**Background**

Table tennis clubs and players who train alone need a steady supply of varied balls. We want a floor-standing ball launcher that stands behind one end of a standard table, 760 mm high with a 152.5 mm net, and plays over it. An existing set of electronic targets tells it what to serve.

**Goals**

- Serve 25 to 90 balls a minute, at up to 25 m/s, with top, back or side spin or any mix of them.
- Aim at least 20 degrees to each side, and from 15 degrees down to 35 degrees up. Full sideways and vertical changes each take less than 1 s.
- Hold at least 70 balls.
- Let the user set the launch height by hand over at least 180 mm, starting no higher than 1.05 m above the floor.
- Let the user clear a dented ball with one screwdriver, without reaching any gears.

**Constraints**

- Balls: 40 to 40.6 mm, 2.7 g.
- Volume: 2,000 a year.
- Put away: footprint within 500 x 450 mm, height within 1.25 m.
- Mass without balls: 12.5 kg at most. One person wheels it.
- Stability: stands on a 10 degree slope in any direction, as IEC 60335-1 asks, at every height setting.
- Supply: 230 V mains, 125 W, through a detachable lead with an IEC C13 connector.
- Control: only by a wired four-core RS-485 link from the targets.
- Use: indoor halls, several hours a day, with dust and the odd spilt drink.

The maker is a sports equipment firm with its own assembly and light machining. Its regular suppliers cover plastics, sheet metal, castings, extrusions, turned parts, springs, rubber, electronics and finishing.

The designer's answer:

**What a served ball asks for**

A 2.7 g ball at 25 m/s carries 0.5 x 0.0027 x 25² = 0.84 J. At 90 balls a minute that is only 1.3 W, so the wheels' surface speed and grip matter more than power. A full queue of about 26 balls weighs 0.7 N. The heavy demands are elsewhere: a head about a metre up on a light base, and aim that changes between balls.

**Balls low, launcher high**

A hopper on top of the head would feed by gravity. It would also put about half a kilogram of bowl and balls some 0.8 m higher. On an 11.6 kg machine that lifts the centre of gravity by about 34 mm, which the slope test can't spare. The bowl therefore sits low, with its rim at 414 mm, and the balls are pushed up through the column.

A four-pocket rotor lying flat would be at least 97 mm across, wider than the column and its 84 mm housing. I stand the rotor on edge, so that throat, bend and riser share one plane and the guide splits into two simple mouldings. Five fingers at 18 rpm give 90 balls a minute. The gear motor turns at 60 rpm and drives through 24 and 64 teeth, which gives 22.5 rpm and a rated 1.2 N m. At the ball path's radius of 40 mm that is 30 N, against 0.7 N of queue plus friction.

The fingers are polyurethane, which doesn't mark balls, but they are too stiff to fold back from a wedged one. The controller reads the motor current, backs off at about 14 N and stops after three tries. A stirrer with sprung arms keeps the throat fed.

**Two wheels that roll, not three that don't**

Three wheels around the ball give any spin without a roll axis. Each wheel motor may draw 1.6 A, so three take 4.8 A. The 125 W limit leaves about 4.5 A at 24 V. Two wheels on a rolling tube take 3.2 A, and their speed difference makes the spin.

The tyres are 61 mm in diameter with a 35 mm gap, so they squeeze the ball by 5 mm over 31 mm of its way. At 9,000 rpm the free surface runs at π x 0.061 x 150 = 28.7 m/s. At the compressed radius of 28 mm it is 26.4 m/s. Polyurethane sponge, foamed onto a nylon rim, gives that squeeze. Two leaf springs hold the next ball short of the tyres.

**Three driven axes around an open bore**

Balls must pass through the pan and roll joints, so both use 50 x 65 x 7 bearings. The whole head box pans about the riser, which keeps the ball's entry on the axis. All three axes use NEMA 17 steppers:

- Pan, 6 to 1: about 0.02 kg m² brought to 120 degrees/s in 0.1 s needs 0.42 N m, against 0.6 rated.
- Tilt, 7.3 to 1: the launch head's weight asks about 0.65 kg x 9.81 x 0.08 m = 0.5 N m. An extension spring carries most of it and leaves the head slightly nose-heavy, so the gears stay on one flank. The drive is rated at 1.2 N m and could lift the head without the spring.
- Roll, 7.6 to 1: about 0.002 kg m² brought to 180 degrees/s in 0.1 s needs 0.06 N m, against 0.28 rated.

On these axes the bearing housings and large gears are glass-filled polyester, which keeps its size in warmth and damp. The seats are bored after moulding, because a drafted hole can't hold a 0.08 mm press fit. The cheeks that carry the tilt axis are 2 mm aluminium, laser-cut and bent, with reamed locating holes.

**A column that grows by whole balls**

A fixed column tall enough for the top setting would reach 1.29 m with the head tilted up, too tall to store. Two extruded aluminium columns telescope instead. A plain friction clamp would allow any height, but the end of the ball queue would then shift with each setting. A sprung pin in six holes 40 mm apart, one ball diameter, keeps it alike.

Two thin PVC liners, 44 and 47 mm in diameter, slide one in the other and carry the balls. While the knob is loose, a polyurethane pad pressed on with 55 N has to hold the 31 N of sliding weight. If the pad alone carries it, that needs a friction coefficient of 0.56, which is still to be tested. So that the head can't drop on a hand, a constant-force spring of about 30 N must carry it. Its coil is too thick for the 7 mm between the columns, so it must sit on top of the collar, with its strip running down to the upper column's foot. This need is missed until the spring's size and life, its bracket, the strip's slot through the collar cap and its hold on the foot are worked out.

**Weight where the slope test wants it**

The chassis is a 10 mm steel plate: 0.057 m² x 0.01 m x 7,850 kg/m³ = 4.5 kg. It is cut back at the rear so that its weight lies ahead of the castors. Two feet stand in front. The castors sit on steel bars that slide out by 50 mm a side and are clamped by thumb knobs.

**Shells, mains and cables**

At 2,000 a year the housings are moulded, mostly in ABS at 2 to 2.5 mm, with slides for side openings. The base shell and rear box enclose the mains and a hot brake resistor, so they are flame-retardant. An enclosed 150 W supply sits on the plate. Its 24 V lead leaves through a raised rim, so that a spill doesn't drain onto it.

A trunk cable rises beside the bowl to the control board on the upper column. Free loops allow for height and pan, and a further cable hangs to the launch head. The mains switch is down on the base and the link time-out waits for a silent link, so a stop button sits on the rear box, 0.80 to 1.00 m above the floor. It drops a relay on the control board that cuts the 24 V to all motors. Turned out again, it starts nothing until the targets send a new command. Motors, bearings, castors, knobs, stop button, inlet and supply are bought.

**Building it and reaching a stuck ball**

Assembly runs upward: plate, supply, shell, lower column, gasket and outriggers; then ball guide, funnel and housing; then upper column, pan joint and head. Each launch shell is filled with its motor and wheel before the two close on the roll tube. The head covers and then the rear box with its board go on last.

For service, the white cover pulls off against its magnets and one screw frees a hatch over the ball's way. A wall beside that window shuts off the feed gears.

**Check against the brief**

The model that follows has neither the constant-force spring nor the second hatch that this text calls for. Both hold up its release.

- Rate of 25 to 90 a minute: met on speed, with 112 available.
- 25 m/s: to be tested; 26.4 m/s at the compressed tyre.
- Any spin: met, by wheel speeds and 90 degrees of roll each way.
- Aim: met, 22 degrees each way, 20 down and 40 up.
- Aim change under 1 s: 0.37 s for pan and 0.67 s for tilt, plus ramps; to be tested.
- 70 balls: met, 58 in the hopper and about 26 in the way.
- Height: met, 200 mm, from 951 mm at the tilt axis.
- Put away: met, about 430 x 410 mm and 1.09 m.
- Ball size: met; the narrowest bore is 42 mm.
- Mass: about 11.6 kg by a sum of the pieces, without cables; to be weighed. The constant-force spring and the second hatch will add to it.
- 10 degree slope: to be tested. Empty, at full height and with the castors trailing forward, I estimate that outriggers 20 mm further forward would give 10.4 to 10.8 degrees backward, and about 10 with cables. That is no real margin, so the outriggers and the base's rear stand 20 mm further back. The castors can't go back alone, as their stems would meet the outriggers' screws. The longer plate and the parts that go with it take the centre of gravity back by about 5 mm. With it about 400 mm up, the other 15 mm add about 2 degrees, which makes about 12 with cables, and the depth stays at 430 mm. The head is lowered before wheeling.
- 125 W: 24 V x 4.5 A = 108 W out, or 124 W in at 87% efficiency; to be tested.
- Clearing a ball: missed. Behind the hatch it takes one screw, with the gears walled off. One that sticks in the throat, at the rotor or higher in the column has to be brought there first; to be tested. A second hatch on the far side, away from the gears, must open the throat and rotor. Still to be worked out are its cut through the guide's far half, which also carries the rotor's bearing, the window in the housing with its cover, and how a ball higher up is brought down.
- Mains lead and wired link: met, by a C14 inlet and a four-pole socket.
- Wheeling by one person: to be tested, with the front lifted off its feet.
- Several hours a day: not shown. The life of the wheel motors' brushes, the heat under the motor caps and the wear of the tyres have to be worked out and then proved in a long run.
- Dust and spilt drinks: to be tested. The rim keeps a spill out of the 24 V lead's opening and the pan and roll bearings are shielded. Between base shell and column is a gap of 0.3 mm with mains parts below, so a 2 mm rubber gasket, stuck to the base's roof, closes it.

Two more hazards stay open. Without power, and so after a stop too, the head may sink to its lower stop, and the wheels run out by themselves. The tyres are only about 50 mm inside the 54 mm muzzle, within a finger's reach. Before release, the balance spring's pull must be matched to the tilt drive's friction so that the head stays put, and the driver board needs a relay that shorts the wheel motors when power goes. How the muzzle keeps fingers off running tyres must be worked out too.

One trade-off remains. At full height the column's guides are only about 100 mm apart, and 0.25 mm of play a side at each lets the head lean by up to 0.3 degrees.

design.py (build123d, millimetres) builds the pieces and their assembly, and ends with product, the parts list, where each made piece names the folder of its shop programs. Its other words: bodies: what moves as one, the first standing still; joins: how the copies of a body hold; joints: a tree, each at 0 in the pose drawn; stops: copies that meet at the end of a range; couples: gears, screws, belts and cables; followers: pushed along until they touch; springs: their two ends; cables: drawn only; order: each copy with the way it comes from, and how far; show: about six seconds of the product at work; yearly: how many are made in a year; spec: the ratings, loads, sizes and flows of such a product; drives: what moves each axis; tools: tool points with their payload. Part 1 of 5:

FILE: design.py
"""Floor-standing two-wheel table tennis robot: x is the firing direction, z is up, the ball riser is x = y = 0."""

import math
from functools import cache

from build123d import *


# Mouldings
WALL, THIN = 2.5, 2
DRAFT, FINE = 1, 0.6  # degrees: on walls; on bosses, ribs and bores
CLEAR_3, CLEAR_35, CLEAR_4 = 3.4, 4, 4.5  # clearance holes
PILOT, PILOT_35 = 2.1, 2.6  # at the bottom of the holes for tapping screws 2.9 and 3.5
BOSS_D, BOSS_35 = 6, 7.5
TOWER_D, WELL_D = 10, 6.4  # a hollow boss, and the well for the screw's head in it
BUSHING_HOLE, BUSHING_FLATS, BUSHING_HEAD, BUSHING_SINK = 11.1, 10, 14.1, 0.2  # strain relief bushing for a 6 mm cable
CABLE_SLIT = 6.2  # from a bushing's hole to the edge, so that a cable is laid in with its plugs on
CLINCH_HOLE = 4.2  # self-clinching nut M3
SEAT_PRESS, SEAT_LEAD, JOURNAL_PLAY = 0.08, 0.4, 0.02  # a bearing is pressed into its seat in plastics, and slides onto its journal
PEG, PEG_PLAY, PEG_SOCKET = 3, 0.05, 3.1  # moulded pegs that locate a piece, in a reamed hole or a moulded socket

# Ball path
BALL_D = 40  # ITTF 40+ ball
BORE, DUCT_D, BEND_R = 42.5, 47, 50

# Base
CASTOR_H, CASTOR_D, CASTOR_W, CASTOR_TRAIL, CASTOR_Y, CASTOR_SWIVEL = 48, 35, 37, 13, 165, 140
NUT_H, PLATE_T = 6.8, 10
WING_W, WING_Y, TONGUE_Y, PLATE_WINDOW = 56, 107, 131, (-36, 22, -25, 25)  # the plate is cut back behind the castors, so that its weight lies ahead of them
DECK = CASTOR_H + NUT_H  # top of the base plate
SKIRT_Z, LEDGE_Z, SHOULDER_Z, BASE_TOP = 46, 63, 110, 115
BASE_REAR, LEG_FRONT, LEG_SEAM, LEG_END, LEG_TRAVEL = -96, -13, 149, 184, 50  # the outriggers stand this far back for the slope test
LEG_X = (BASE_REAR + LEG_FRONT) / 2
SKIRT_Y, SHOULDER_Y, CROWN_Y = 84, 72, 62
SHOULDER_NOSE, CROWN_NOSE, NOSE_Z = 165, 172, 48  # centres of the two curves of the nose
PAD_X0, PAD_X1, PAD_Y, PROW_X = 185, 234, 116, 260
HUMP_R, HUMP_Z, HUMP_OFF, SADDLE_Z, HUMP_BLEND = 13.5, 57.5, 19.5, 66, 2
BAR_W, BAR_T, BAR_IN, LEG_KNOB_Y = 31, 5, 40, 122
FOOT_X, FOOT_Y, FOOT_D, FOOT_TIP, FOOT_END_R, FOOT_PAD = 211, 90, 35, 26, 6, (12, 3)
FOOT_H = DECK - PLATE_T
BASE_VENT_X, BASE_VENT_Z, BASE_VENT_PITCH, BASE_VENTS, BASE_VENT_SIZE = 125.5, 76, 6.6, 12, (3, 22)
INLET_Y, INLET_Z, INLET_CUT, INLET_PANEL = -51, 83, (27.5, 47.5), 2  # panel cut-out of an IEC C14 inlet with switch
SUPPLY_X, SUPPLY_SIZE, SUPPLY_PITCH = 150, (159, 97, 30), (117, 77)
EARTH_AT, UPSTAND_X, UPSTAND_D, UPSTAND_H = (110, -59), -63, 10, 6  # the 24 V lead rises behind the column, far from the supply
BASE_SCREWS = [(LEG_X + a * HUMP_OFF, b * 100) for a in (-1, 1) for b in (-1, 1)] + [(205, -62), (205, 62)]
NOSE_PILOT_Z = 88  # the two bosses under the nose are cored up to here
LEAD_CLIPS, LEAD_CLIP_Z, LEAD_BUNDLE = [(22, -39), (58, -39), (22, 39)], 95, 8  # the leads hang from the roof, high above the sliding bars
SUPPLY_SCREWS = [(SUPPLY_X + a * SUPPLY_PITCH[0] / 2, b * SUPPLY_PITCH[1] / 2) for a in (-1, 1) for b in (-1, 1)]
FEET = [(FOOT_X, -FOOT_Y), (FOOT_X, FOOT_Y)]
LEG_KNOBS = [(LEG_X, -LEG_KNOB_Y), (LEG_X, LEG_KNOB_Y)]
LEG_SCREWS = [(-HUMP_OFF, -CASTOR_Y), (HUMP_OFF, -CASTOR_Y)]

# Feeder, seen from the side: x forward, y up from the base's top, z toward the white cover
HOUSING_X0, HOUSING_X1, HOUSING_H, HOUSING_Y, HOUSING_R = -73, 196, 134, 42, 36
COVER_X0, COVER_X1, COVER_Y, COVER_NOTCH_X = -70, 193, 66, 66
BULGE_X0, BULGE_X1, BULGE_V0, BULGE_V1, BULGE_Y = 22, 76, 74, 120, 104
THROAT_X, THROAT_D, POST_X, POST_D, POST_RING_D = 155, 48, 96, 27, 48
ROTOR_PATH_R, ROTOR_V, ROTOR_R, ROTOR_W, FINGERS, FINGER_T = 40, 68, 44, 8, 5, 5.6
ROTOR_X = THROAT_X - ROTOR_PATH_R
LOW_BEND_V = ROTOR_V - ROTOR_PATH_R + BEND_R
GUIDE_MOUTH, GUIDE_END, LINER_SEAT, FEED_BEARING_Z = 123.5, 96, 84, 17
SOCKET_LEAD, LINER_LEAD, PLUG_LEAD = (2, 4), (0.5, 1.5), 1.2  # lead-ins, a side and along: of the liner's socket, of its ends, and of the slide plug
FEED_BEARING_D, FEED_BEARING_W = 22, 7  # ball bearing 608
FEED_MODULE, FEED_PINION, FEED_WHEEL, FEED_ANGLE = 1.5, 24, 64, 153
FEED_CENTRES = FEED_MODULE * (FEED_PINION + FEED_WHEEL) / 2
FEED_SHAFT_AT = (ROTOR_X + FEED_CENTRES * math.cos(math.radians(FEED_ANGLE)), ROTOR_V + FEED_CENTRES * math.sin(math.radians(FEED_ANGLE)))
FEED_MOTOR_OFF, FEED_MOTOR_RING = 7, 31
FEED_MOTOR_SCREWS = [(FEED_SHAFT_AT[0] - FEED_MOTOR_OFF + FEED_MOTOR_RING / 2 * math.cos(math.radians(a)), FEED_SHAFT_AT[1] + FEED_MOTOR_RING / 2 * math.sin(math.radians(a))) for a in (60, 180, 300)]
FEED_GEAR_Z, FEED_GEAR_W, SHROUD_T = 24, 8, 1.5
SHAFT_D, SHAFT_MID_D, SHAFT_FLAT, SHAFT_ENDS, CLIP_GROOVE, CLIP_T, ROTOR_PIN = 8, 10, 1.5, (-27, 35), 6, 0.7, (3, 20)
HOUSING_SCREWS = [(-59, 32), (-59, 119), (70, 120)]
GUIDE_LUGS, GUIDE_SCREW, GUIDE_PEGS = [(40, 72), (176, 32), (184.5, 116)], (-10, 27), [(46, 61), (165, 19)]
HATCH_XS, HATCH_V, HATCH_SCREW, INSERT = (12, 63), 58, (53, 59.5), (4, 6)
HATCH_WINDOW, GUARD_T = [(11, 3.8, 2), (64, 3.8, 2), (64, 48), (60.5, 66.5), (11, 66.5, 2)], 2.4
LINER_RING, LINER_RING_V, RING_GROOVE = (44, 1.5), 88, (46.5, 2)  # O-ring that holds the lower liner down
COLUMN_PADS, TRUNK_AT, JUNCTION_AT = [(-18, 20), (-18, 114)], (84, 116), (122, 100)
WIRE_SLOT, SUPPLY_WIRE_AT = [(77, 111), (79, 109), (99, 122, 1.5), (77, 122, 3)], (UPSTAND_X, 18)
TROUGH_REAR, TROUGH_PAST = (70, 118), 4  # the trough under the wire slot starts in a screw's tower, and ends so far past the feed gear
COVER_SCREWS, COVER_MAGNET, TAPPING_HEAD = [(x, v) for x in (-58, 170) for v in (52, 100)], (6, 3), (5.5, 2.4)  # the cover's magnets hold on these screws' heads

# Hopper: rows of height, rear x, front x and half width
FUNNEL_ROWS = [(288, 75, 185, 39), (298, 59, 207, 57), (312, 47, 230, 72), (326, 41, 241, 80)]
BAND_ROWS = [(326, 40, 242, 81), (338, 38, 247, 85)]
BOWL_ROWS = [(338, 38, 247, 85), (359, 36.5, 266, 106), (386, 35, 281, 125), (414, 33.5, 290, 137)]
FUNNEL_Z, RIM_Z = FUNNEL_ROWS[0][0], BOWL_ROWS[0][0]
SPIGOT_Z, SPIGOTS, PEG_V, PEG_D = BASE_TOP + GUIDE_MOUTH, [(THROAT_X, THROAT_D), (POST_X, POST_D)], 128, 4.2
BOWL_SCREWS = [(x, y) for x in (85, 200) for y in (-63.5, 63.5)]
STIR_SCREWS = [(POST_X, -7.5), (POST_X, 7.5)]
STIR_Z, STIR_ARM_Z, STIR_SET_Z, STIR_HUB, STIR_BORE, STIR_SPRING = 296, 26, 4, (18, 34), (4, 8.5), (10, 1.6, 46)  # the arms sweep over the throat
FLARE_Z, FLARE_H = 280, 13  # the throat opens into the funnel at 45 degrees

# Column
PROFILE_WALL, SCREW_RIB, SCREW_RIB_X = 1.5, 4.2, (-23, -13)  # the lower column's far wall is thicker where it is tapped
LOWER_REAR, LOWER_STEP, LOWER_FRONT, LOWER_Y, LOWER_NOSE_Y, LOWER_RAIL, LOWER_RAIL_Y, LOWER_TOP = -44.5, 10, 30, 35, 28, -51.5, 8.5, 678
UPPER_REAR, UPPER_STEP, UPPER_FRONT, UPPER_Y, UPPER_NOSE_Y, UPPER_RAIL, UPPER_RAIL_Y = -41, 7, 27, 26.5, 25, -49, 6
UPPER_FOOT, UPPER_TOP, PLUG_T, TAPPED = 433, 906, 4, 14
LOWER_PORTS = [(x, y) for x in (-40.3, 5.8) for y in (-30.8, 30.8)]
UPPER_PORTS = [(-37.4, -22.9), (-37.4, 22.9), (21.9, -19.9), (21.9, 19.9)]
WINDOW_X, WINDOW_Z = 10.5, (118, 213)  # the ball guide enters here
GASKET_X, GASKET_Y, GASKET_T = (-54.5, 33), 38, 2  # it lies on the base's roof, round the column
REAR_RIB = 4  # the upper column's rear wall is thicker where it is tapped
LOWER_LINER, UPPER_LINER, LOWER_LINER_TOP, LINER_SINK = (44, 1), (47, 0.8), 690, 2  # diameter and wall of tubes extruded to order; the lower stands out of its column, where the slide plug is put over it
COLLAR_Z, COLLAR_REAR, COLLAR_FRONT, COLLAR_Y, COLLAR_CAP_H, TONGUE_H = 588, -55.3, 44, 39.3, 13, 36
COLLAR_LUGS, COLLAR_SCREWS, COLLAR_PANEL = [(-36.5, 608), (5, 608)], [(-18, 596), (-18, 643)], (29, 595, 0.8)
CAP_GROOVE_X, CAP_STUD_AT, CAP_RIB_Y = (23, 26), (35, 8), 15
BRAKE_PAD, BRAKE_SPRING, BRAKE_H = (6.6, 3), (6.3, 1, 8), 6.5
BRAKE_BORE, BRAKE_SCREW = 6.8, (8, 6)  # pad and spring go in from the front, behind a set screw that ends flush
LOW_STOP = (-18, 386)  # this screw ends the way down with the rear box 44 mm above the knob
KNOB_Z, KNOB_X, KNOB_D, KNOB_L, HOOK_Z, HOOK_X = 669, -63, 36, 17, 637, -60
INDEX_PIN, PIN_TRAVEL = (4, 2), 3  # the knob's pin stands so far out of its stud; between the holes it springs back into it
KNOB_GAP, NUT_X, STUD_HOLE = 0.8, -59.2, 8.2  # at any height the knob's shoulder seats at about 70 N, so a hand can't overload the collar
INDEX_D, INDEX_ZS = 4.5, [KNOB_Z + BALL_D * k for k in range(-4, 2)]  # one ball apart, so that the queue ends alike at every height
TICK_X, TICK_D, TICKS = -44.4, 3, [z + BALL_D / 2 for z in INDEX_ZS]
REAR_Z, REAR_H, REAR_Y, REAR_DEPTH, LID_DEPTH, LID_SLOPE = 772, 137, 40, 38, 12, 15
REAR_SCREW_Y, REAR_STEP = 14.5, (13, 0.3)
REAR_SCREWS = [(side * REAR_SCREW_Y, y) for side in (-1, 1) for y in (36, 116)]
LID_SCREWS = [(x, y) for x in (-31.5, 31.5) for y in (19, 128)]
LID_VENT_Y, LID_VENT_PITCH, LID_VENTS, LID_VENT_SIZE = 110, 4.5, 7, (2, 18)  # they let out the buzzer's sound and the board's heat
SOCKET_AT, SOCKET_CUT, REAR_BUSHINGS = (17, 25.5), (10, 18), [(52, 25), (84, 25)]
STOP_AT, STOP_D, STOP_L, STOP_THREAD, STOP_NUT = (0, 68), 16, 27, 9, (20, 3)  # the stop button on the lid: lengths are from its seat inward
CONTROL_AT, CONTROL_SIZE, CONTROL_PITCH, BOARD_T = (0, 74, 14), (60, 96), (52, 88), 1.6
CONTROL_PLUGS = {"trunk": (-20, -22), "head feed": (-20, 10), "link": (12, -40), "stop": (12, 28)}
HEIGHT_UP = COLLAR_SCREWS[0][1] - 2 - UPPER_FOOT
HEIGHT_DOWN = UPPER_FOOT - PLUG_T - LOW_STOP[1] - 2

# Head box: heights from its underside
BOX_Z, BOX_X0, BOX_X1, BOX_H, BOX_Y, BOX_R, PANEL_Y, PANEL_IN = 913, -125, 34, 120, 55, 30, 61, 10
RING_BORE, RING_D, RING_W = 50, 65, 7  # ball bearing 6810, for pan and roll
SLEEVE_FLANGE, SLEEVE_SHOULDER, SLEEVE_BORE, SLEEVE_LEAD, CIRCLIP_GROOVE, CIRCLIP_T = (55, 2), 52.5, 43, (1.3, 4), 47, 2
SLEEVE_FOOT, PAN_BEARINGS, ELBOW_H, COLUMN_CAP_T = UPPER_TOP - BOX_Z, (1.5, 15.5), 29, 4.5
SPACER_FIN = (61.4, 1.5)  # it centres the bearings' spacer in the hub until the sleeve is in
HUB_D, HUB_SCREWS, HUB_PEGS, PEG_L = 70, [(-26, 17), (26, 17)], [(-17.5, 17), (17.5, 17)], 1.8
CHEEK_Y, SHEET_T, BEND_IN, CHEEK_TOP, CHEEK_FOOT, TAB_XS, TAB_W, TAB_Y, TAB_END = 36, 2, 2, 113.5, 5, (-88, 5), 14, 46, 51
PINION, PINION_W, GEAR_W, BACKLASH = 17, 5, 4, 0.15  # module 1; each gear's teeth are thinner by the backlash
PAN_TEETH, PAN_GEAR_H, BRACKET_H, BRACKET_X, BRACKET_LEG = 102, 4.6, 16, (-84, -38), 19
PAN_MOTOR_X = -(PAN_TEETH + PINION) / 2
BRACKET_SCREWS, MESH_SET = [(-76, 28), (-48, 28)], 0.6  # the pan motor slides so far each way, to set the mesh on a shim
STEPPER_S, STEPPER_PITCH, STEPPER_PILOT, STEPPER_SHAFT, PAN_STEPPER, TILT_STEPPER, ROLL_STEPPER = 42.3, 31, 22, 15, 34, 40, 20  # NEMA 17
LEAD_OUT = (3, 9, 5)  # where the leads leave a stepper's rear cap
HALL_SIZE, HALL_REACH, HALL_PEG, MAGNET = (25, 7, 2.5), 19, (12, 2.5), (4, 2)  # from the switch's screw to its element, and to the hole for its peg
PAN_MAGNET_AT = (PAN_MOTOR_X + STEPPER_PITCH / 2, STEPPER_PITCH / 2 - HALL_REACH)
PIVOT_X, PIVOT_H, TILT, TILT_RANGE, TILT_STOP, NOSE_R = 50, 78, 10, (-20, 40), -22, 8
TILT_TEETH, TILT_IDLER, TILT_GEAR_Y, MOUNT_H, MOUNT_PEGS = 124, 27, 31.2, 8, [(17, 4), (-4, -17)]
MOUNT_GUARD = (41, -34, 5)  # the tilt mount reaches so far forward, down and up over the idler and its mesh with the sector
TILT_IDLER_AT = (PIVOT_X - (TILT_TEETH + TILT_IDLER) / 2, PIVOT_H)
TILT_MOTOR_OFF = (TILT_IDLER + PINION) / 2 * math.cos(math.radians(45))
TILT_MOTOR_AT = (TILT_IDLER_AT[0] - TILT_MOTOR_OFF, PIVOT_H + TILT_MOTOR_OFF)
TILT_MAGNET_R = PIVOT_X - TILT_IDLER_AT[0] - HALL_REACH
BUSH_D, BUSH_L, BUSH_FLANGE, BUSH_SPIGOT, BUSH_PRESS = 8, 7, (12, 0.5), 6, 0.04  # the spigot is pressed into the cheek
BALANCE_SPRING, BALANCE_Y, BALANCE_POST, BALANCE_LUG, POST_SIZE = (9.5, 1.2), 29.6, (-60, 104), (3.5, 20), (6, 8.5)
ELBOW_R, ELBOW_END, ELBOW_NOTCH, TONGUE_W, TONGUE_TIP = 35, -5, -12, 10, 3  # ends are measured along the launch tube from the tilt axis
ELBOW_LUGS, BOX_SCREWS = [(29.5, 34), (-27.5, 44), (-10, 84)], [(-102, 96), (-104, 56)]
ELBOW_POST, HEAD_CABLES_AT, BOX_JOINT = (35.5, 76), (21, 45.5), 34
TIER_X0, TIER_X1, TIER_Y, TIER_FOOT, TIER_TOP, TIER_NOSE_R = -120, 14, 46, 114, 145, 20
NOTCH_X, TIER_NOTCH_Y, CAP_MOUTH_Y = -39, 37, 30  # room for the roll motor at full tilt
SHUTTER_HINGE, SHUTTER_L, SHUTTER_Y, SHUTTER_T, SILL_X = (-26, 66), 108, 27, 1.6, -50  # it closes that room at every tilt: hinged to the motor can, its tail slides on the tier into the cap
KNUCKLE_R, KNUCKLE_W, HINGE_PIN = 2.6, 5, (2, 10)
TIER_LIP = (6, 3)
TIER_VENT_X, TIER_VENT_H, TIER_VENT_PITCH, TIER_VENTS, TIER_VENT_SIZE = -60, 133, 5.8, 17, (2.4, 13)
CAP_X0, CAP_X1, CAP_Y, CAP_REAR_H, CAP_FRONT_H = -117, -10, 42, 197, 184
CAP_SCREWS = [(-64, -34), (-64, 34)]
DRIVER_AT, DRIVER_SIZE, DRIVER_PITCH = (-80, 0, 133.5), (70, 82), (62, 74)
DRIVER_PLUGS = {"head feed": (-10, -34), "launch": (-9, 35), "pan motor": (-5, -17), "tilt motor": (-5, 1), "roll motor": (-5, 19), "pan switch": (5, -8), "tilt switch": (12, -34), "roll switch": (15, 35)}

# Roll case: z along the launch tube from the tilt axis, y up
CASE_REAR, CASE_SEAM, CASE_FRONT, CASE_R, CASE_W, CASE_TOP = 9, 29, 36, 48, 56, 114
RING_TEETH, IDLER_SMALL, IDLER_LARGE, ROLL_BEARINGS, IDLER_Z, IDLER_PIN = 86, 22, 33, (12, 26), 14.5, (4, 20)
IDLER_Y = (RING_TEETH + IDLER_SMALL) / 2
ROLL_MOTOR_Y = IDLER_Y + (IDLER_LARGE + PINION) / 2
CAN_S, CAN_END, CAN_SCREWS = 49, -23, [(0, 106), (14, 52)]
CAN_VENTS, CAN_VENT_PITCH, CAN_VENT_SIZE, CASE_LIP = 7, 4.4, (2.2, 30), (1.2, 1.5)
CASE_SCREWS, CASE_LUG, LID_LUG_Z = [(x, y) for x in (-22.8, 22.8) for y in (48, 108.5)], (48, -18), 33  # the lug's screw is sunk, so that the launch shell passes it
EAR_W, EAR_ROOT, EAR_PEGS = 4.2, 14, [(4.5, -8.5), (4.5, 8.5)]
EARS_X = (-TILT_GEAR_Y - GEAR_W, TILT_GEAR_Y - EAR_W)
ROLL_HALL_ANGLE, ROLL_MAGNET_ANGLE, ROLL_MAGNET_R, ROLL_WIRE_AT, TUBE_END = 315, 329, 39, (-6, -40), 52
CASE_DRAIN = (228, 16, 5)  # angle, place and size of the hole in the case's side
ROLL_RANGE, ROLL_OVERRUN = 90, 5  # to the middle of the stop rib

# Launch head: x along the tube from the tilt axis, y up
WHEEL_S, WHEEL_D, WHEEL_GAP, WHEEL_W, RIM_D, RIM_BEAD = 76, 61, 35, 18, 40, 1.5
WHEEL_T = (WHEEL_D + WHEEL_GAP) / 2
LOBE_R, LOBE_T, LOBE_Y = 34.5, 56, 22
NECK_S, NECK_R, NECK_SCREW_S, NECK_PAD, KEY_HOLE = 37.5, 28, 45, 31, 3.1
NECK_BORE, NECK_GROOVE, NECK_SLIT, SADDLE_T = 49.6, (39, 2, 1), 0.8, (24, 27)  # the shells are drawn shut on the roll tube, with a rib in its groove (start, width, depth)
NECK_LEAD, NECK_STEP = 0.6, (33.5, 34.5)  # the tube's chamfer, and its cone up to the bearing's journal
CLAMP_AT, CLAMP_BOSS, CLAMP_LUG_H = (43.5, 31), 8, 6
MUZZLE_S, MUZZLE_END, MUZZLE_R, MUZZLE_BORE, JAW_S, JAW_T, JAW_Y = 108, 147, 34, 54, 102, 28, 35
JAW_STEP = (128, 3)  # from here forward the jaw's upper edge stands so much higher
FIN_S, FIN_T, FIN_Y, BEAM_S, BEAM_T = (106, 126), 70, 12, 118, 44
SHELL_SCREWS = [(WHEEL_S, LOBE_T + LOBE_R + 2.5), (BEAM_S, 61)]
WHEEL_MOTOR_SCREWS = [(WHEEL_S - 12.5, WHEEL_T), (WHEEL_S + 12.5, WHEEL_T)]
POD_R, POD_BASE_R, POD_BASE_T, POD_BASE_Y, POD_END = 23.5, 30, 28.5, 33, 82
POD_SCREWS, SHELL_PEG = [(WHEEL_S - 25, 33.5), (WHEEL_S + 25, 33.5), (WHEEL_S, 79)], (122, 51.5)
WHEEL_SHAFT, WHEEL_SHAFT_L, WHEEL_FLAT, RIM_HUB, RIM_HEX = 3.175, 13, 2.8, (-2, 3), (10, 3)
OUTLET_S, OUTLET_END, BRANCH_S, DUCT_WALL = 66, -15, 60.5, 1.9  # the cable comes in from below; a branch leads to the motor
DUCT_W, BRANCH_W, DUCT_FLOOR, OUTLET_FLOOR, DUCT_LID_T = 6.8, 3.4, 26.3, 23, 1.9
PLUG_SIZE, PLUG_AT = (4.5, 5.8, 16), 9  # each motor's plug and socket lie in its branch, under the duct's lid
PLUG_Z = NECK_PAD - PLUG_SIZE[1] - 0.1
GRIP_SLEEVE, GRIP_FLANGE, GRIP_T = (7.6, 9), (9.2, 2.6), -11  # the collar that is moulded onto the launch cable
DUCT_Z = (OUTLET_FLOOR + NECK_PAD) / 2
GROOVE_S, GROOVE_W, GROOVE_R = 113, 2.6, 26.5  # the leads are pressed in between two ribs round the muzzle
LEAF_W, LEAF_T, LEAF_R, LEAF_SCREW_S, LEAF_SEAT = 6, 0.5, 2.5, 121, 25.6
LEAF_LIP = (NECK_BORE + LEAF_T) / 2
LEAF_LINE = [(124.5, LEAF_SEAT - LEAF_T / 2), (114, LEAF_SEAT - LEAF_T / 2), (55.8, 18.1), (53, LEAF_LIP), (48.5, LEAF_LIP)]  # foot, crest, and the lip that lies on the roll tube

ADD, CUT, KEEP = Mode.ADD, Mode.SUBTRACT, Mode.INTERSECT
UP, DOWN = (Align.CENTER, Align.CENTER, Align.MIN), (Align.CENTER, Align.CENTER, Align.MAX)
ACROSS = Plane((0, 0, 0), (1, 0, 0), (0, 1, 0))  # x and -z are sketched; the normal is y


# Sketches and features that many pieces share

def outline(*corners):
    """A polygon; a corner (x, y, radius) is rounded."""
    with BuildSketch() as sketch:
        Polygon(*[c[:2] for c in corners], align=None)
        for radius in {c[2] for c in corners if len(c) > 2 and c[2]}:
            fillet([v for v in sketch.vertices() if any(c[2:] == (radius,) and math.dist(c[:2], (v.X, v.Y)) < 1e-6 for c in corners)], radius)
    face = sketch.face()
    return face if face.normal_at().Z > 0 else -face


def symmetric(*half):
    """An outline from its corners on one side of the x axis."""
    return outline(*half, *[(c[0], -c[1], *c[2:]) for c in half[::-1] if c[1]])


def oblong(x0, x1, y0, y1, radius=0):
    return outline((x0, y0, radius), (x1, y0, radius), (x1, y1, radius), (x0, y1, radius))


def inset(profile, by):
    if not by:
        return profile
    face = Face(profile.outer_wire().offset_2d(-by, kind=Kind.INTERSECTION))
    return face if face.normal_at().Z > 0 else -face


def grid(centre, pitch_x, pitch_y):
    return [(centre[0] + a * pitch_x / 2, centre[1] + b * pitch_y / 2) for a in (-1, 1) for b in (-1, 1)]


def point_in(frame, x, y):
    return tuple((frame * Pos(x, y)).position)[:2]


def lean(height, draft=DRAFT):
    """How far a drafted wall leans over that height."""
    return height * math.tan(math.radians(draft))


def rise(profile, z0, z1, mode=ADD, draft=DRAFT, plane=Plane.XY):
    """Extrudes a profile from z0 to z1; it narrows toward z1 by the draft."""
    way = (0, 0, abs(z1 - z0))
    solid = Solid.extrude_taper(profile, way, draft) if draft else Solid.extrude(profile, way)
    add(plane.location * Pos(0, 0, z0) * (solid if z1 > z0 else solid.mirror(Plane.XY)), mode=mode)


def posts(places, d, tip, root, mode=ADD, draft=FINE, plane=Plane.XY):
    """Drafted bosses or cored holes, d across at the tip and wider toward the root."""
    length = abs(root - tip)
    with Locations(*[plane.location * Location((x, y, tip), (0 if root > tip else 180, 0, 0)) for x, y in places]):
        Cone(d / 2, d / 2 + lean(length, draft), length, align=UP, mode=mode)


def rounds(places, d, z0, z1, mode=ADD, plane=Plane.XY):
    with Locations(*[plane.location * Pos(x, y, min(z0, z1)) for x, y in places]):
        Cylinder(d / 2, abs(z1 - z0), align=UP, mode=mode)


def holes(places, d, z0, z1, plane=Plane.XY):
    rounds(places, d, z0, z1, CUT, plane)


def bearing_seat(at, d, floor, mouth, mode=CUT):
    """A straight bore with a lead-in at its mouth."""
    rounds([at], d - SEAT_PRESS, floor, mouth, mode)
    posts([at], d - SEAT_PRESS, mouth - math.copysign(SEAT_LEAD, mouth - floor), mouth, mode, 45)


def bushing_hole(place):
    """A hole with two flats and a spot face; place is the bushing's seat, with z outward."""
    with BuildSketch() as hole:
        Circle(BUSHING_HOLE / 2)
        Rectangle(BUSHING_HOLE + 1, BUSHING_FLATS, mode=KEEP)
    rise(hole.face(), 0, -WALL - 0.2, CUT, 0, Plane(place))
    holes([(0, 0)], BUSHING_HEAD + 0.4, 0, 1, Plane(place))


def web(lug, root, width=11):
    """A round-ended arm from root to lug."""
    with BuildSketch() as arm:
        with Locations(((lug[0] + root[0]) / 2, (lug[1] + root[1]) / 2)):
            SlotCenterToCenter(math.dist(lug, root), width, rotation=math.degrees(math.atan2(lug[1] - root[1], lug[0] - root[0])))
    return arm.face()


def coil(d, wire, length):
    """A coil spring, drawn as a tube of its fitted length."""
    with BuildPart() as spring:
        rounds([(0, 0)], d, 0, length)
        holes([(0, 0)], d - 2 * wire, 0, length)
    return spring.part


def turned(*corners, mode=ADD):
    """Revolves a section of (radius, z) about z."""
    revolve(Plane.XZ * outline(*corners), Axis.Z, mode=mode)


def round_off(part, radius, end=-1):
    """Rounds the rim of the highest (or lowest) face."""
    fillet(part.faces().sort_by(Axis.Z)[end].outer_wire().edges(), radius)


def barrel(along, at, r, start, end):
    """The upper half of a cylinder that lies along x or y, with drafted ends."""
    with BuildPart() as half:
        if along == "x":
            rise(oblong(start, end, at - r - 2, at + r + 2), 0, r + 1)
            rounds([(at, 0)], 2 * r, start - 1, end + 1, KEEP, Plane.YZ)
        else:
            rise(oblong(at - r - 2, at + r + 2, start, end), 0, r + 1)
            rounds([(at, 0)], 2 * r, start - 1, end + 1, KEEP, ACROSS)
    return half.part


def flatted(d, flat):
    """The section of a shaft with a flat toward +x; flat is the size over it."""
    with BuildSketch() as section:
        Circle(d / 2)
        with Locations((flat, 0)):
            Rectangle(d, d, mode=CUT)
    return section.face()


def spur(teeth, module=1, span=None):
    """Involute teeth of 20 degrees, one of them on +x; with span, a sector of so many teeth to each side."""
    pitch = module * teeth / 2
    base, tip, root = pitch * math.cos(math.radians(20)), pitch + module, pitch - 1.25 * module
    involute = lambda r: math.tan(math.acos(base / r)) - math.acos(base / r)
    half = lambda r: (math.pi / 2 - BACKLASH) * module / (2 * pitch) + involute(pitch) - involute(max(r, base))
    spot = lambda r, k, side: Vector(r * math.cos(a := 2 * math.pi * k / teeth + side * half(r)), r * math.sin(a))
    start, edges = max(root, base), []
    numbers = range(teeth) if span is None else range(-span, span + 1)
    for k in numbers:
        for side in (-1, 1):
            edges.append(Edge.make_three_point_arc(*(spot(r, k, side) for r in (start, (start + tip) / 2, tip))))
            if root < base:
                edges.append(Edge.make_line(spot(root, k, side), spot(base, k, side)))
        edges.append(Edge.make_line(spot(tip, k, -1), spot(tip, k, 1)))
        if k != span:
            edges.append(Edge.make_line(spot(root, k, 1), spot(root, k + 1, -1)))
    if span is not None:
        edges += [Edge.make_line((0, 0), spot(root, side * span, side)) for side in (-1, 1)]
    face = Face(Wire(edges))
    return face if face.normal_at().Z > 0 else -face


def meshed(turn, teeth, toward, mate):
    """The angle at which a mate that lies in the direction toward takes a gear that is turned by turn."""
    return toward + 180 + 180 / mate - (turn - toward) * teeth / mate


def sided(part, side):
    """The near half as it is, or the far one as its mirror image."""
    with BuildPart() as half:
        add(part)
        if side < 0:
            mirror(about=Plane.XY, mode=Mode.REPLACE)
    return half.part


# Base

def skirt_outline():
    return symmetric((BASE_REAR, -LEG_SEAM, 4), (LEG_FRONT, -LEG_SEAM, 4), (LEG_FRONT, -SKIRT_Y, 12), (PAD_X0, -SKIRT_Y, 4), (PAD_X0, -PAD_Y, 10), (PAD_X1, -PAD_Y, 10), (PROW_X, 0, 400))


def leg_section(x, wall):
    """Across an outrigger: two round ribs with a saddle between them."""
    with BuildSketch() as section:
        add(oblong(x - HUMP_OFF - HUMP_R - 10, x + HUMP_OFF + HUMP_R + 10, SKIRT_Z, LEDGE_Z - wall))
        add(oblong(x - HUMP_OFF, x + HUMP_OFF, SKIRT_Z, SADDLE_Z - wall))
        with Locations((x - HUMP_OFF, HUMP_Z), (x + HUMP_OFF, HUMP_Z)):
            Circle(HUMP_R - wall)
        if not wall:
            fillet([v for v in section.vertices() if v.Y > HUMP_Z and abs(v.X - x) < HUMP_OFF + HUMP_R], HUMP_BLEND)
    return section.face()


def leg_form(plan, x, wall):
    with BuildPart() as leg:
        rise(inset(plan, wall), SKIRT_Z, HUMP_Z + HUMP_R + 1)
        rise(leg_section(x, wall), -LEG_END - 1, LEG_END + 1, KEEP, 0, Plane.XZ)
    return leg.part


def humps(wall):
    """The outriggers' ribs, where they run on into the base."""
    with BuildPart() as ribs:
        add(leg_form(skirt_outline(), LEG_X, wall))
        rise(oblong(LEG_X - HUMP_OFF - HUMP_R - HUMP_BLEND, LEG_X + HUMP_OFF + HUMP_R + HUMP_BLEND, -LEG_END, LEG_END), HUMP_Z + 1, BASE_TOP, KEEP, 0)
    return ribs.part


def base_hood(half_width, top, nose, wall):
    """One step of the base's body, curved down at the front."""
    with BuildSketch() as side:
        with Locations((nose, NOSE_Z)):
            Circle(top - NOSE_Z - wall)
        add(oblong(BASE_REAR - 5, nose, NOSE_Z, top - wall))
        add(oblong(BASE_REAR - 5, PROW_X, LEDGE_Z - 5, BASE_TOP + 1), mode=KEEP)
    with BuildPart() as hood:
        rise(oblong(BASE_REAR + wall, PROW_X, wall - half_width, half_width - wall, 5 - wall), SKIRT_Z, top + 1)
        rise(side.face(), -PAD_Y, PAD_Y, KEEP, 0, Plane.XZ)
        if not wall:
            fillet([e for e in hood.edges() if e.bounding_box().max.Z > top - 0.01 and e.bounding_box().size.X > 20], 3)
    return hood.part


@cache
def base_form(wall):
    with BuildPart() as form:
        rise(inset(skirt_outline(), wall), SKIRT_Z, LEDGE_Z - wall)
        if not wall:
            round_off(form, 2)
        add(humps(wall))
        add(base_hood(SHOULDER_Y, SHOULDER_Z, SHOULDER_NOSE, wall))
        add(base_hood(CROWN_Y, BASE_TOP, CROWN_NOSE, wall))
    return form.part


@cache
def base_room():
    with BuildPart() as room:
        add(base_form(WALL))
        rise(oblong(LEG_X - BAR_W / 2 - 0.5, LEG_X + BAR_W / 2 + 0.5, -LEG_SEAM - 2, LEG_SEAM + 2), SKIRT_Z, DECK + BAR_T + 0.3)  # the bars slide out here
        posts(BASE_SCREWS, BOSS_35, DECK, SHOULDER_Z, CUT)
        posts(BASE_SCREWS, PILOT_35, HUMP_Z + HUMP_R - WALL, DECK)
        posts(BASE_SCREWS[4:], PILOT, NOSE_PILOT_Z, HUMP_Z + HUMP_R - WALL)
        posts(LEAD_CLIPS, BOSS_35, LEAD_CLIP_Z, BASE_TOP, CUT)
        posts(LEAD_CLIPS, PILOT_35, BASE_TOP - WALL - 1, LEAD_CLIP_Z)
        posts(LEG_KNOBS, 11.5, DECK + BAR_T, SADDLE_Z, CUT)  # the knob squeezes the bar under this boss
    return room.part


INLET = Location(Plane((BASE_REAR + lean(INLET_Z - SKIRT_Z) + WALL - INLET_PANEL, INLET_Y, INLET_Z), (0, -1, 0), (-1, 0, lean(1))))


def make_base_shell():
    with BuildPart() as shell:
        add(base_form(0))
        add(base_room(), mode=CUT)
        rise(inset(lower_outline(), -0.3), BASE_TOP - WALL - 1, BASE_TOP + 1, CUT, 0)
        posts([(UPSTAND_X, 0)], UPSTAND_D, BASE_TOP + UPSTAND_H, BASE_TOP)  # spilt water stays outside this rim
        posts([(UPSTAND_X, 0)], UPSTAND_D - 2 * THIN, BASE_TOP - WALL - 1, BASE_TOP + UPSTAND_H, CUT)
        posts(LEG_KNOBS, 6.5, DECK + BAR_T, SADDLE_Z, CUT)
        with BuildSketch(Plane.XZ):
            with Locations((BASE_VENT_X, BASE_VENT_Z)):
                with GridLocations(BASE_VENT_PITCH, 0, BASE_VENTS, 1):
                    Rectangle(*BASE_VENT_SIZE)
        extrude(amount=SHOULDER_Y + 1, both=True, mode=CUT)
        with Locations((BASE_REAR, INLET_Y, INLET_Z)):
            Box(4 * WALL, *INLET_CUT, mode=CUT)
        rise(oblong(-16, 16, -26.2, 26.2, 2), 2, 0, CUT, 3, Plane(INLET))  # thins the wall for the inlet's snaps
    return shell.part


def make_base_plate():  # the chassis: it carries the column between castors and feet
    edge, wing, tongue = SKIRT_Y - WALL - 0.4, WING_W / 2, (BAR_W + 1) / 2
    with BuildSketch() as plan:
        add(inset(skirt_outline(), WALL + 0.4))
        add(symmetric((LEG_X - wing, -WING_Y, 4), (LEG_X - tongue, -WING_Y, 3), (LEG_X - tongue, -TONGUE_Y, 4), (LEG_X + tongue, -TONGUE_Y, 4), (LEG_X + tongue, -WING_Y, 3),
                      (LEG_X + wing, -WING_Y, 4), (LEG_X + wing, -edge, 4), (SUPPLY_X, -edge), (SUPPLY_X, -PAD_Y), (PROW_X, -PAD_Y)), mode=KEEP)
        add(oblong(*PLATE_WINDOW, 6), mode=CUT)  # inside the column's foot
    with BuildPart() as plate:
        extrude(plan.sketch, PLATE_T)
        holes(BASE_SCREWS + FEET, CLEAR_35, 0, PLATE_T)
        holes(LOWER_PORTS, CLEAR_4, 0, PLATE_T)
        holes(SUPPLY_SCREWS, CLEAR_3, 0, PLATE_T)
        holes(LEG_KNOBS, 6, 0, PLATE_T)  # M6
        holes([EARTH_AT], 4, 0, PLATE_T)  # M4
    return plate.part


def leg_outline():
    half = (LEG_FRONT - BASE_REAR) / 2
    return oblong(-half, half, -LEG_END, -LEG_SEAM - 0.4, 4)


@cache
def outrigger_room():
    with BuildPart() as room:
        add(leg_form(leg_outline(), 0, WALL))
        rise(oblong(-BAR_W / 2 - 0.3, BAR_W / 2 + 0.3, -CASTOR_Y, -LEG_SEAM + 2), SKIRT_Z, DECK + BAR_T + 0.1)
        posts(LEG_SCREWS, BOSS_35, DECK + BAR_T, HUMP_Z + HUMP_R, CUT)
        posts(LEG_SCREWS, PILOT_35, HUMP_Z + HUMP_R - THIN, DECK + BAR_T)
    return room.part


def make_outrigger_end():
    with BuildPart() as end:
        add(leg_form(leg_outline(), 0, 0))
        fillet([e for e in end.edges() if e.bounding_box().min.Z > LEDGE_Z - 0.01 and (e.bounding_box().size.Y < LEG_END - LEG_SEAM - 12 or abs(e.center().X) > HUMP_OFF + HUMP_R + 4)], 1.5)
        add(outrigger_room(), mode=CUT)
        holes([(0, -CASTOR_Y)], 11, SADDLE_Z - 0.6, SADDLE_Z)  # dimple over the castor's stem
    return end.part


def make_outrigger_bar():
    head = HUMP_OFF + 8
    with BuildPart() as bar:
        rise(outline(*[(s * x, y, r) for s in (1, -1) for x, y, r in [(head, -CASTOR_Y - 13, 4), (head, -CASTOR_Y + 8, 4), (BAR_W / 2, -CASTOR_Y + 8, 2), (BAR_W / 2, -BAR_IN, 4)][::s]]), 0, BAR_T, draft=0)
        with BuildSketch():
            with Locations((0, -LEG_KNOB_Y + LEG_TRAVEL / 2)):
                SlotOverall(LEG_TRAVEL + 6.2, 6.2, rotation=90)  # its ends stop on the knob's stud
        extrude(amount=BAR_T, mode=CUT)
        holes(LEG_SCREWS, CLEAR_35, 0, BAR_T)
        holes([(0, -CASTOR_Y)], 8, 0, BAR_T)  # M8
    return bar.part


FOOT_SOLE, FOOT_GRIP = FOOT_PAD[1] / 2, 13  # the pad stands half out of the sole; length of the screw's hole


@cache
def foot_room():
    floor = FOOT_PAD[1] + WALL
    with BuildPart() as room:
        turned((0, FOOT_H), (FOOT_D / 2 - WALL, FOOT_H), (FOOT_TIP / 2 - WALL + 0.4, floor, FOOT_END_R - WALL), (0, floor))
        posts([(0, 0)], BOSS_35, FOOT_H, floor, CUT)
        posts([(0, 0)], PILOT_35, FOOT_H - FOOT_GRIP, FOOT_H)
    return room.part


def make_foot():
    with BuildPart() as foot:
        turned((0, FOOT_H), (FOOT_D / 2, FOOT_H), (FOOT_TIP / 2, FOOT_SOLE, FOOT_END_R), (0, FOOT_SOLE))
        add(foot_room(), mode=CUT)
        posts([(0, 0)], 4, FOOT_H - FOOT_GRIP, FOOT_SOLE, CUT)  # the boss is cored from under the pad
        holes([(0, 0)], FOOT_PAD[0] + 0.4, FOOT_SOLE, FOOT_PAD[1])
    return foot.part


# Feeder

def housing_outline():
    return outline((HOUSING_X0, 0, 4), (HOUSING_X1, 0, HOUSING_R), (HOUSING_X1, HOUSING_H, 6), (HOUSING_X0, HOUSING_H, 4))


def gear_guard():
    """A wall along the hatch's window, down to the ball guide: it keeps fingers from the feed gears."""
    _, (front, _, _), (_, knee), (corner, top), (rear, _, _) = HATCH_WINDOW
    with BuildPart() as guard:
        rise(outline((front + GUARD_T, 1), (front + GUARD_T, knee), (corner + THIN, top + GUARD_T), (rear, top + GUARD_T), (rear, top), (corner, top), (front, knee), (front, 1)), HOUSING_Y - WALL, WALL + 0.5, draft=FINE)
        add(ball_way(DUCT_D + 1), mode=CUT)
    return guard.part


def wire_trough():
    """A trough along the wire slot's lower edges: it carries the leads over the feed gears, clear of their teeth."""
    _, keel, front, _ = WIRE_SLOT
    bed = [TROUGH_REAR, keel, front[:2]]
    with BuildPart() as trough:
        rise(outline(*[(x, v - GUARD_T) for x, v in bed], *bed[::-1]), HOUSING_Y - WALL, FEED_GEAR_Z - TROUGH_PAST, draft=FINE)
    return trough.part


@cache
def housing_room(side):
    with BuildPart() as room:
        rise(inset(housing_outline(), WALL), 0, HOUSING_Y - WALL)
        rise(outline((LOWER_RAIL - 0.5, 0), (LOWER_FRONT + 0.6, 0), (LOWER_FRONT + 0.1, LOWER_NOSE_Y + 0.2, 12), (LOWER_STEP + 0.3, LOWER_NOSE_Y + 0.2), (LOWER_STEP + 0.1, LOWER_Y + 0.2), (LOWER_REAR - 0.1, LOWER_Y + 0.2), (LOWER_REAR - 0.6, LOWER_RAIL_Y + 0.3), (LOWER_RAIL - 0.3, LOWER_RAIL_Y + 0.3)), 2, -HOUSING_H - 6, draft=0, plane=Plane.XZ)
        for x, d in SPIGOTS:  # the halves close round the funnel's spigots, with a peg in each
            rise(oblong(x - 1.5, x + 1.5, PEG_V - 2, HOUSING_H), HOUSING_Y, d / 2, CUT, FINE)
            posts([(x, 0)], d + 0.1, GUIDE_MOUTH, HOUSING_H + 6, plane=ACROSS)
            posts([(x, PEG_V)], PEG_D - 0.1, d / 2 - 2.3, HOUSING_Y, CUT)
        rounds([(UPSTAND_X, 0)], UPSTAND_D + 0.6, -2, 5, plane=ACROSS)
        rise(oblong(GASKET_X[0] - 0.3, GASKET_X[1] + 0.3, 0, GASKET_Y + 0.3), 2, -WALL - 1, draft=0, plane=Plane.XZ)  # the column's gasket lies in this opening
        posts(HOUSING_SCREWS, TOWER_D, 0, HOUSING_Y, CUT)
        posts(GUIDE_LUGS, TOWER_D, WALL, HOUSING_Y, CUT)
        posts(COLUMN_PADS, 9, LOWER_Y, HOUSING_Y, CUT)
        if side > 0:
            posts(COVER_SCREWS, BOSS_D, HOUSING_Y - 8, HOUSING_Y, CUT)
    return room.part


TRUNK_SEAT = Pos(*TRUNK_AT, HOUSING_Y - BUSHING_SINK)


def feed_housing(side):
    floor = 10 if side > 0 else WALL  # the screws enter from the far side
    with BuildPart() as half:
        rise(housing_outline(), 0, HOUSING_Y)
        round_off(half, 1.5)
        rise(oblong(LOWER_RAIL - 3, LOWER_FRONT + 3, HOUSING_H - 1.5, HOUSING_H + 2.5), 0, LOWER_Y + 3)  # plinth round the column
        add(barrel("y", POST_X, POST_RING_D / 2, HOUSING_H - 1.5, HOUSING_H + 2))
        add(housing_room(side), mode=CUT)
        if side > 0:
            add([gear_guard(), wire_trough()])
        for places, tip in ((HOUSING_SCREWS, 0), (GUIDE_LUGS, WALL)):
            posts(places, WELL_D, tip + floor, HOUSING_Y, CUT)
            posts(places, PILOT if side > 0 else CLEAR_3, tip, tip + floor, CUT)
        if side > 0:
            holes([FEED_SHAFT_AT], 12.3, HOUSING_Y - WALL, HOUSING_Y)
            holes(FEED_MOTOR_SCREWS, CLEAR_3, HOUSING_Y - WALL, HOUSING_Y)
            posts(COVER_SCREWS, PILOT, HOUSING_Y - 8, HOUSING_Y, CUT)
            holes([SUPPLY_WIRE_AT], 7, HOUSING_Y - WALL, HOUSING_Y)
            for opening in (outline(*WIRE_SLOT), outline(*HATCH_WINDOW)):
                rise(opening, HOUSING_Y - WALL, HOUSING_Y, CUT, 0)
            posts(COLUMN_PADS, CLEAR_4, LOWER_Y + WALL, HOUSING_Y, CUT)
        else:
            posts(COLUMN_PADS, CLEAR_4, LOWER_Y, HOUSING_Y, CUT)
            bushing_hole(TRUNK_SEAT)
    return sided(half.part, side)


def make_feed_housing_near():
    return feed_housing(1)


def make_feed_housing_far():
    return feed_housing(-1)


def cover_outline():
    return outline((COVER_X0, 1, 3), (COVER_X1, 1, HOUSING_R - 1), (COVER_X1, HOUSING_H - 1.5, 6), (COVER_X0, HOUSING_H - 1.5, 4))


def bulge_outline():
    return outline((BULGE_X0, BULGE_V0, 4), (BULGE_X1, BULGE_V0, 4), (BULGE_X1, BULGE_V1, 4), (BULGE_X0 + 34, BULGE_V1, 3), (BULGE_X0 + 17, BULGE_V1 + 9, 20), (BULGE_X0, BULGE_V1 + 1, 5))

COVER_MAGNET_Z = HOUSING_Y + TAPPING_HEAD[1]


@cache
def lower_cover_room():
    with BuildPart() as room:
        rise(inset(cover_outline(), THIN), HOUSING_Y, COVER_Y - THIN)
        rise(inset(bulge_outline(), THIN), COVER_Y - THIN, BULGE_Y - THIN)
        rounds([(COVER_NOTCH_X, -HOUSING_Y)], 12, HOUSING_H - 6, HOUSING_H + 1, plane=ACROSS)  # finger notch
        posts(COVER_SCREWS, COVER_MAGNET[0] + 3, HOUSING_Y + 0.2, COVER_Y, CUT)
        posts(COVER_SCREWS, COVER_MAGNET[0] + 0.05, COVER_MAGNET_Z + COVER_MAGNET[1], HOUSING_Y)  # its mouth goes over the screw's head
        posts(COVER_SCREWS, COVER_MAGNET[0] - 1.6, COVER_Y - THIN, HOUSING_Y)
    return room.part


def make_lower_cover():  # it is pulled off by its notch, to reach the hatch and the terminals
    with BuildPart() as cover:
        rise(cover_outline(), HOUSING_Y, COVER_Y)
        round_off(cover, 2.5)
        rise(bulge_outline(), COVER_Y - THIN, BULGE_Y)  # over the feed motor
        round_off(cover, 1.5)
        add(lower_cover_room(), mode=CUT)
        with BuildSketch(Plane.XY.offset(BULGE_Y)):
            with Locations(((BULGE_X0 + BULGE_X1) / 2, (BULGE_V0 + BULGE_V1) / 2 + 1)):
                with GridLocations(19, 4, 2, 7):
                    Rectangle(16.5, 1.6)
        extrude(amount=-THIN, mode=CUT)
    return cover.part


def ball_way(d):
    """The ball's way through the feeder: down the throat, round the rotor, and up into the riser."""
    low = ROTOR_V - ROTOR_PATH_R
    with BuildPart() as way:
        with BuildLine():
            Line((THROAT_X, GUIDE_MOUTH + 2), (THROAT_X, ROTOR_V))
            RadiusArc((THROAT_X, ROTOR_V), (ROTOR_X, low), ROTOR_PATH_R)
            Line((ROTOR_X, low), (BEND_R, low))
            RadiusArc((BEND_R, low), (0, LOW_BEND_V), BEND_R)
            Line((0, LOW_BEND_V), (0, GUIDE_END + 2))
        with BuildSketch(Plane((THROAT_X, GUIDE_MOUTH + 2, 0), (0, 0, -1), (0, 1, 0))):
            Circle(d / 2)
        sweep()
    return way.part


@cache
def guide_room():
    with BuildPart() as room:
        add(ball_way(BORE))
        rounds([(0, 0)], LOWER_LINER[0] + 0.5, LINER_SEAT, GUIDE_END + 3, plane=ACROSS)
        side, along = SOCKET_LEAD
        posts([(0, 0)], LOWER_LINER[0] + 0.5, GUIDE_END - along, GUIDE_END + 1, draft=math.degrees(math.atan(side / along)), plane=ACROSS)
        rounds([(0, 0)], RING_GROOVE[0], LINER_RING_V - RING_GROOVE[1] / 2, LINER_RING_V + RING_GROOVE[1] / 2, plane=ACROSS)
        posts([(ROTOR_X, ROTOR_V)], 2 * ROTOR_R + 3, ROTOR_W / 2 + 1, -1)
    return room.part


def hatch_outline():
    """The stretch of the ball's way that the hatch covers, with room for its lug."""
    (rear, front), (x, v) = HATCH_XS, HATCH_SCREW
    return outline((front, -5), (front, v + 8), (x - 7, v + 8), (x - 7, HATCH_V), (rear, HATCH_V), (rear, -5))


def ball_guide(side):
    centre = [(ROTOR_X, ROTOR_V)]
    (lug_x, lug_v), front = GUIDE_LUGS[0], HATCH_XS[1]
    with BuildPart() as half:
        add(ball_way(DUCT_D))
        rise(outline((-40, -5), (200, -5), (200, GUIDE_MOUTH), (40, GUIDE_MOUTH), (40, GUIDE_END), (-40, GUIDE_END)), 0, 30, KEEP)
        add(barrel("y", 0, RING_GROOVE[0] / 2 + 2.2, LINER_SEAT - THIN, GUIDE_END))  # socket for the liner
        posts(centre, 2 * ROTOR_R + 7.5, ROTOR_W / 2 + 1 + WALL, 0)  # rotor chamber
        posts(centre, FEED_BEARING_D + 4.5, FEED_BEARING_Z + FEED_BEARING_W, 0)
        with BuildSketch():
            add(outline((20, 60), (40, 46), (front, 46), (front, HATCH_SCREW[1] + 7, 5), (lug_x + 3, lug_v + 6, 5), (20, lug_v + 6)))
            for lug, tube in zip(GUIDE_LUGS[1:] + [GUIDE_SCREW, GUIDE_PEGS[1]], [(ROTOR_X + 40, ROTOR_V - 23), (THROAT_X + 16, 116), (4, 39), (ROTOR_X + 40, ROTOR_V - 39)]):
                add(web(lug, tube))
        extrude(amount=WALL)
        if side > 0:
            posts([GUIDE_SCREW], BOSS_D, 9, 0)
            rise(inset(hatch_outline(), -0.2 - lean(DUCT_D / 2, FINE)), WALL + DUCT_D / 2, WALL, CUT, FINE)
            rounds(GUIDE_PEGS, PEG - PEG_PLAY, -WALL, 0)
            holes([HATCH_SCREW], CLEAR_3, 0, WALL)
        else:
            posts([HATCH_SCREW], 2 * INSERT[0] + 0.4, INSERT[1] + 1, 0)
            holes([HATCH_SCREW], INSERT[0], 0, INSERT[1] + 1)
            holes(GUIDE_PEGS, PEG_SOCKET, 0, WALL)
        add(guide_room(), mode=CUT)
        posts(centre, 19, ROTOR_W / 2, FEED_BEARING_Z, CUT)
        bearing_seat(*centre, FEED_BEARING_D, FEED_BEARING_Z, FEED_BEARING_Z + FEED_BEARING_W)
        holes(GUIDE_LUGS, CLEAR_3, 0, WALL)
        posts([GUIDE_SCREW], PILOT if side > 0 else CLEAR_3, 0, 9, CUT)
    return sided(half.part, side)


def make_ball_guide_near():
    return ball_guide(1)


def make_ball_guide_far():
    return ball_guide(-1)


def make_hatch():  # one screw frees it, and a dented ball is picked out here
    with BuildPart() as hatch:
        add(ball_way(DUCT_D))
        rise(web(HATCH_SCREW, (HATCH_SCREW[0], HATCH_SCREW[1] - 11)), WALL, 2 * WALL, draft=0)
        rise(hatch_outline(), WALL, DUCT_D, KEEP, FINE)
        add(guide_room(), mode=CUT)
        holes([HATCH_SCREW], CLEAR_3, WALL, 2 * WALL)
    return hatch.part


def make_feed_rotor():  # its soft fingers don't mark the balls; from one that wedges on a tip, the controller backs it off
    half, (pin_d, pin_l) = FINGER_T / 2, ROTOR_PIN
    finger = [(half / math.tan(math.pi / FINGERS), -half, 18), (ROTOR_R, -half, half - 0.1), (ROTOR_R, half, half - 0.1)]
    star = outline(*[(*tuple(Vector(x, y).rotate(Axis.Z, 360 / FINGERS * k))[:2], r) for k in range(FINGERS) for x, y, r in finger])
    with BuildPart() as rotor:
        rise(star, -ROTOR_W / 2, ROTOR_W / 2, draft=0)
        rise(inset(star, THIN), ROTOR_W / 2, WALL - ROTOR_W / 2, CUT)
        rounds([(0, 0)], SHAFT_MID_D + 2 * WALL, -ROTOR_W / 2, ROTOR_W / 2)
        rise(oblong(-pin_l / 2 - WALL, pin_l / 2 + WALL, -pin_d / 2 - WALL, pin_d / 2 + WALL, 2), -ROTOR_W / 2, ROTOR_W / 2, draft=0)
        holes([(0, 0)], SHAFT_MID_D - 0.3, -ROTOR_W / 2, ROTOR_W / 2)
        rise(oblong(-pin_l / 2 - 0.2, pin_l / 2 + 0.2, -pin_d / 2, pin_d / 2), -pin_d / 2, ROTOR_W / 2, CUT, 0)  # slot for the shaft's cross pin
    return rotor.part


CLIP_ZS = (-FEED_BEARING_Z - FEED_BEARING_W - CLIP_T - 0.05, FEED_GEAR_Z + FEED_GEAR_W)


def make_feed_shaft():
    with BuildPart() as shaft:
        rounds([(0, 0)], SHAFT_D, *SHAFT_ENDS)
        chamfer(shaft.edges().filter_by(GeomType.CIRCLE), 0.5)
        turned((0, -FEED_BEARING_Z), (SHAFT_MID_D / 2 - 0.3, -FEED_BEARING_Z), (SHAFT_MID_D / 2, 0.3 - FEED_BEARING_Z), (SHAFT_MID_D / 2, FEED_BEARING_Z - 0.3), (SHAFT_MID_D / 2 - 0.3, FEED_BEARING_Z), (0, FEED_BEARING_Z))
        for z in CLIP_ZS:
            turned((CLIP_GROOVE / 2, z), (SHAFT_D, z), (SHAFT_D, z + CLIP_T + 0.05), (CLIP_GROOVE / 2, z + CLIP_T + 0.05), mode=CUT)
        rise(oblong(SHAFT_D / 2 - SHAFT_FLAT, SHAFT_D, -SHAFT_D, SHAFT_D), FEED_GEAR_Z, SHAFT_ENDS[1], CUT, 0)
        holes([(0, 0)], ROTOR_PIN[0], -SHAFT_MID_D, SHAFT_MID_D, Plane.YZ)
    return shaft.part


def webbed_gear(teeth, foot, hub_d, bore, flat):
    rim = FEED_MODULE * (teeth / 2 - 1.25) - WALL
    with BuildPart() as gear:
        rise(spur(teeth, FEED_MODULE), foot, FEED_GEAR_W, draft=0)
        posts([(0, 0)], 2 * rim, foot + WALL, FEED_GEAR_W, CUT, DRAFT)
        rounds([(0, 0)], 12.4, 0, foot)
        rounds([(0, 0)], hub_d, foot, FEED_GEAR_W)
        rise(flatted(bore, flat), 0, FEED_GEAR_W, CUT, 0)
    return gear.part


def make_feed_gear():
    pitch = FEED_MODULE * FEED_WHEEL / 2
    with BuildPart() as gear:
        add(webbed_gear(FEED_WHEEL, SHROUD_T, 15, SHAFT_D - 0.04, SHAFT_D - SHAFT_FLAT - 0.04))
        turned((pitch - 3.2, 0), (pitch + 2.4, 0), (pitch + 2.5, SHROUD_T), (pitch - 3.5, SHROUD_T))  # this shroud keeps the pinion on its shaft
    return gear.part


def make_feed_pinion():
    return webbed_gear(FEED_PINION, SHROUD_T + 0.5, 12.4, 5.94, 5.44)


# Hopper

def oval(rows, wall=0, floor=0):
    """A smooth body through oval rows; with wall, the room inside it."""
    with BuildPart() as body:
        for k, (z, x0, x1, half) in enumerate(rows):
            a, b = rows[max(k - 1, 0)], rows[min(k + 1, len(rows) - 1)]
            rear, front, side = (wall * math.hypot(1, (b[i] - a[i]) / (b[0] - a[0])) for i in (1, 2, 3))
            up = floor * (k == 0)
            x0, x1, half = (v + up * (b[i] - a[i]) / (b[0] - a[0]) for i, v in ((1, x0 + rear), (2, x1 - front), (3, half - side)))
            with BuildSketch(Plane.XY.offset(z + up)):
                with BuildLine():
                    Spline(*[((x0 + x1) / 2 + (x1 - x0) / 2 * math.cos(t), half * math.sin(t)) for t in (math.tau * i / 24 for i in range(24))], periodic=True)
                make_face()
        loft()
    return body.part


@cache
def funnel_room(wall=WALL):
    with BuildPart() as room:
        add(oval(FUNNEL_ROWS + [(RIM_Z + 1, BAND_ROWS[1][1] + 0.5, BAND_ROWS[1][2] - 0.5, BAND_ROWS[1][3] - 0.5)], wall, wall))
    return room.part


def flare(wall):
    """The cone between throat and funnel; with wall, the room inside it."""
    foot, r = FLARE_Z - 0.4 * (WALL - wall), BORE / 2 + lean(FLARE_Z - SPIGOT_Z, FINE) + WALL - wall
    with BuildPart() as cone:
        turned((0, foot), (r, foot), (r + FLARE_H, foot + FLARE_H), (0, foot + FLARE_H))
    return cone.part
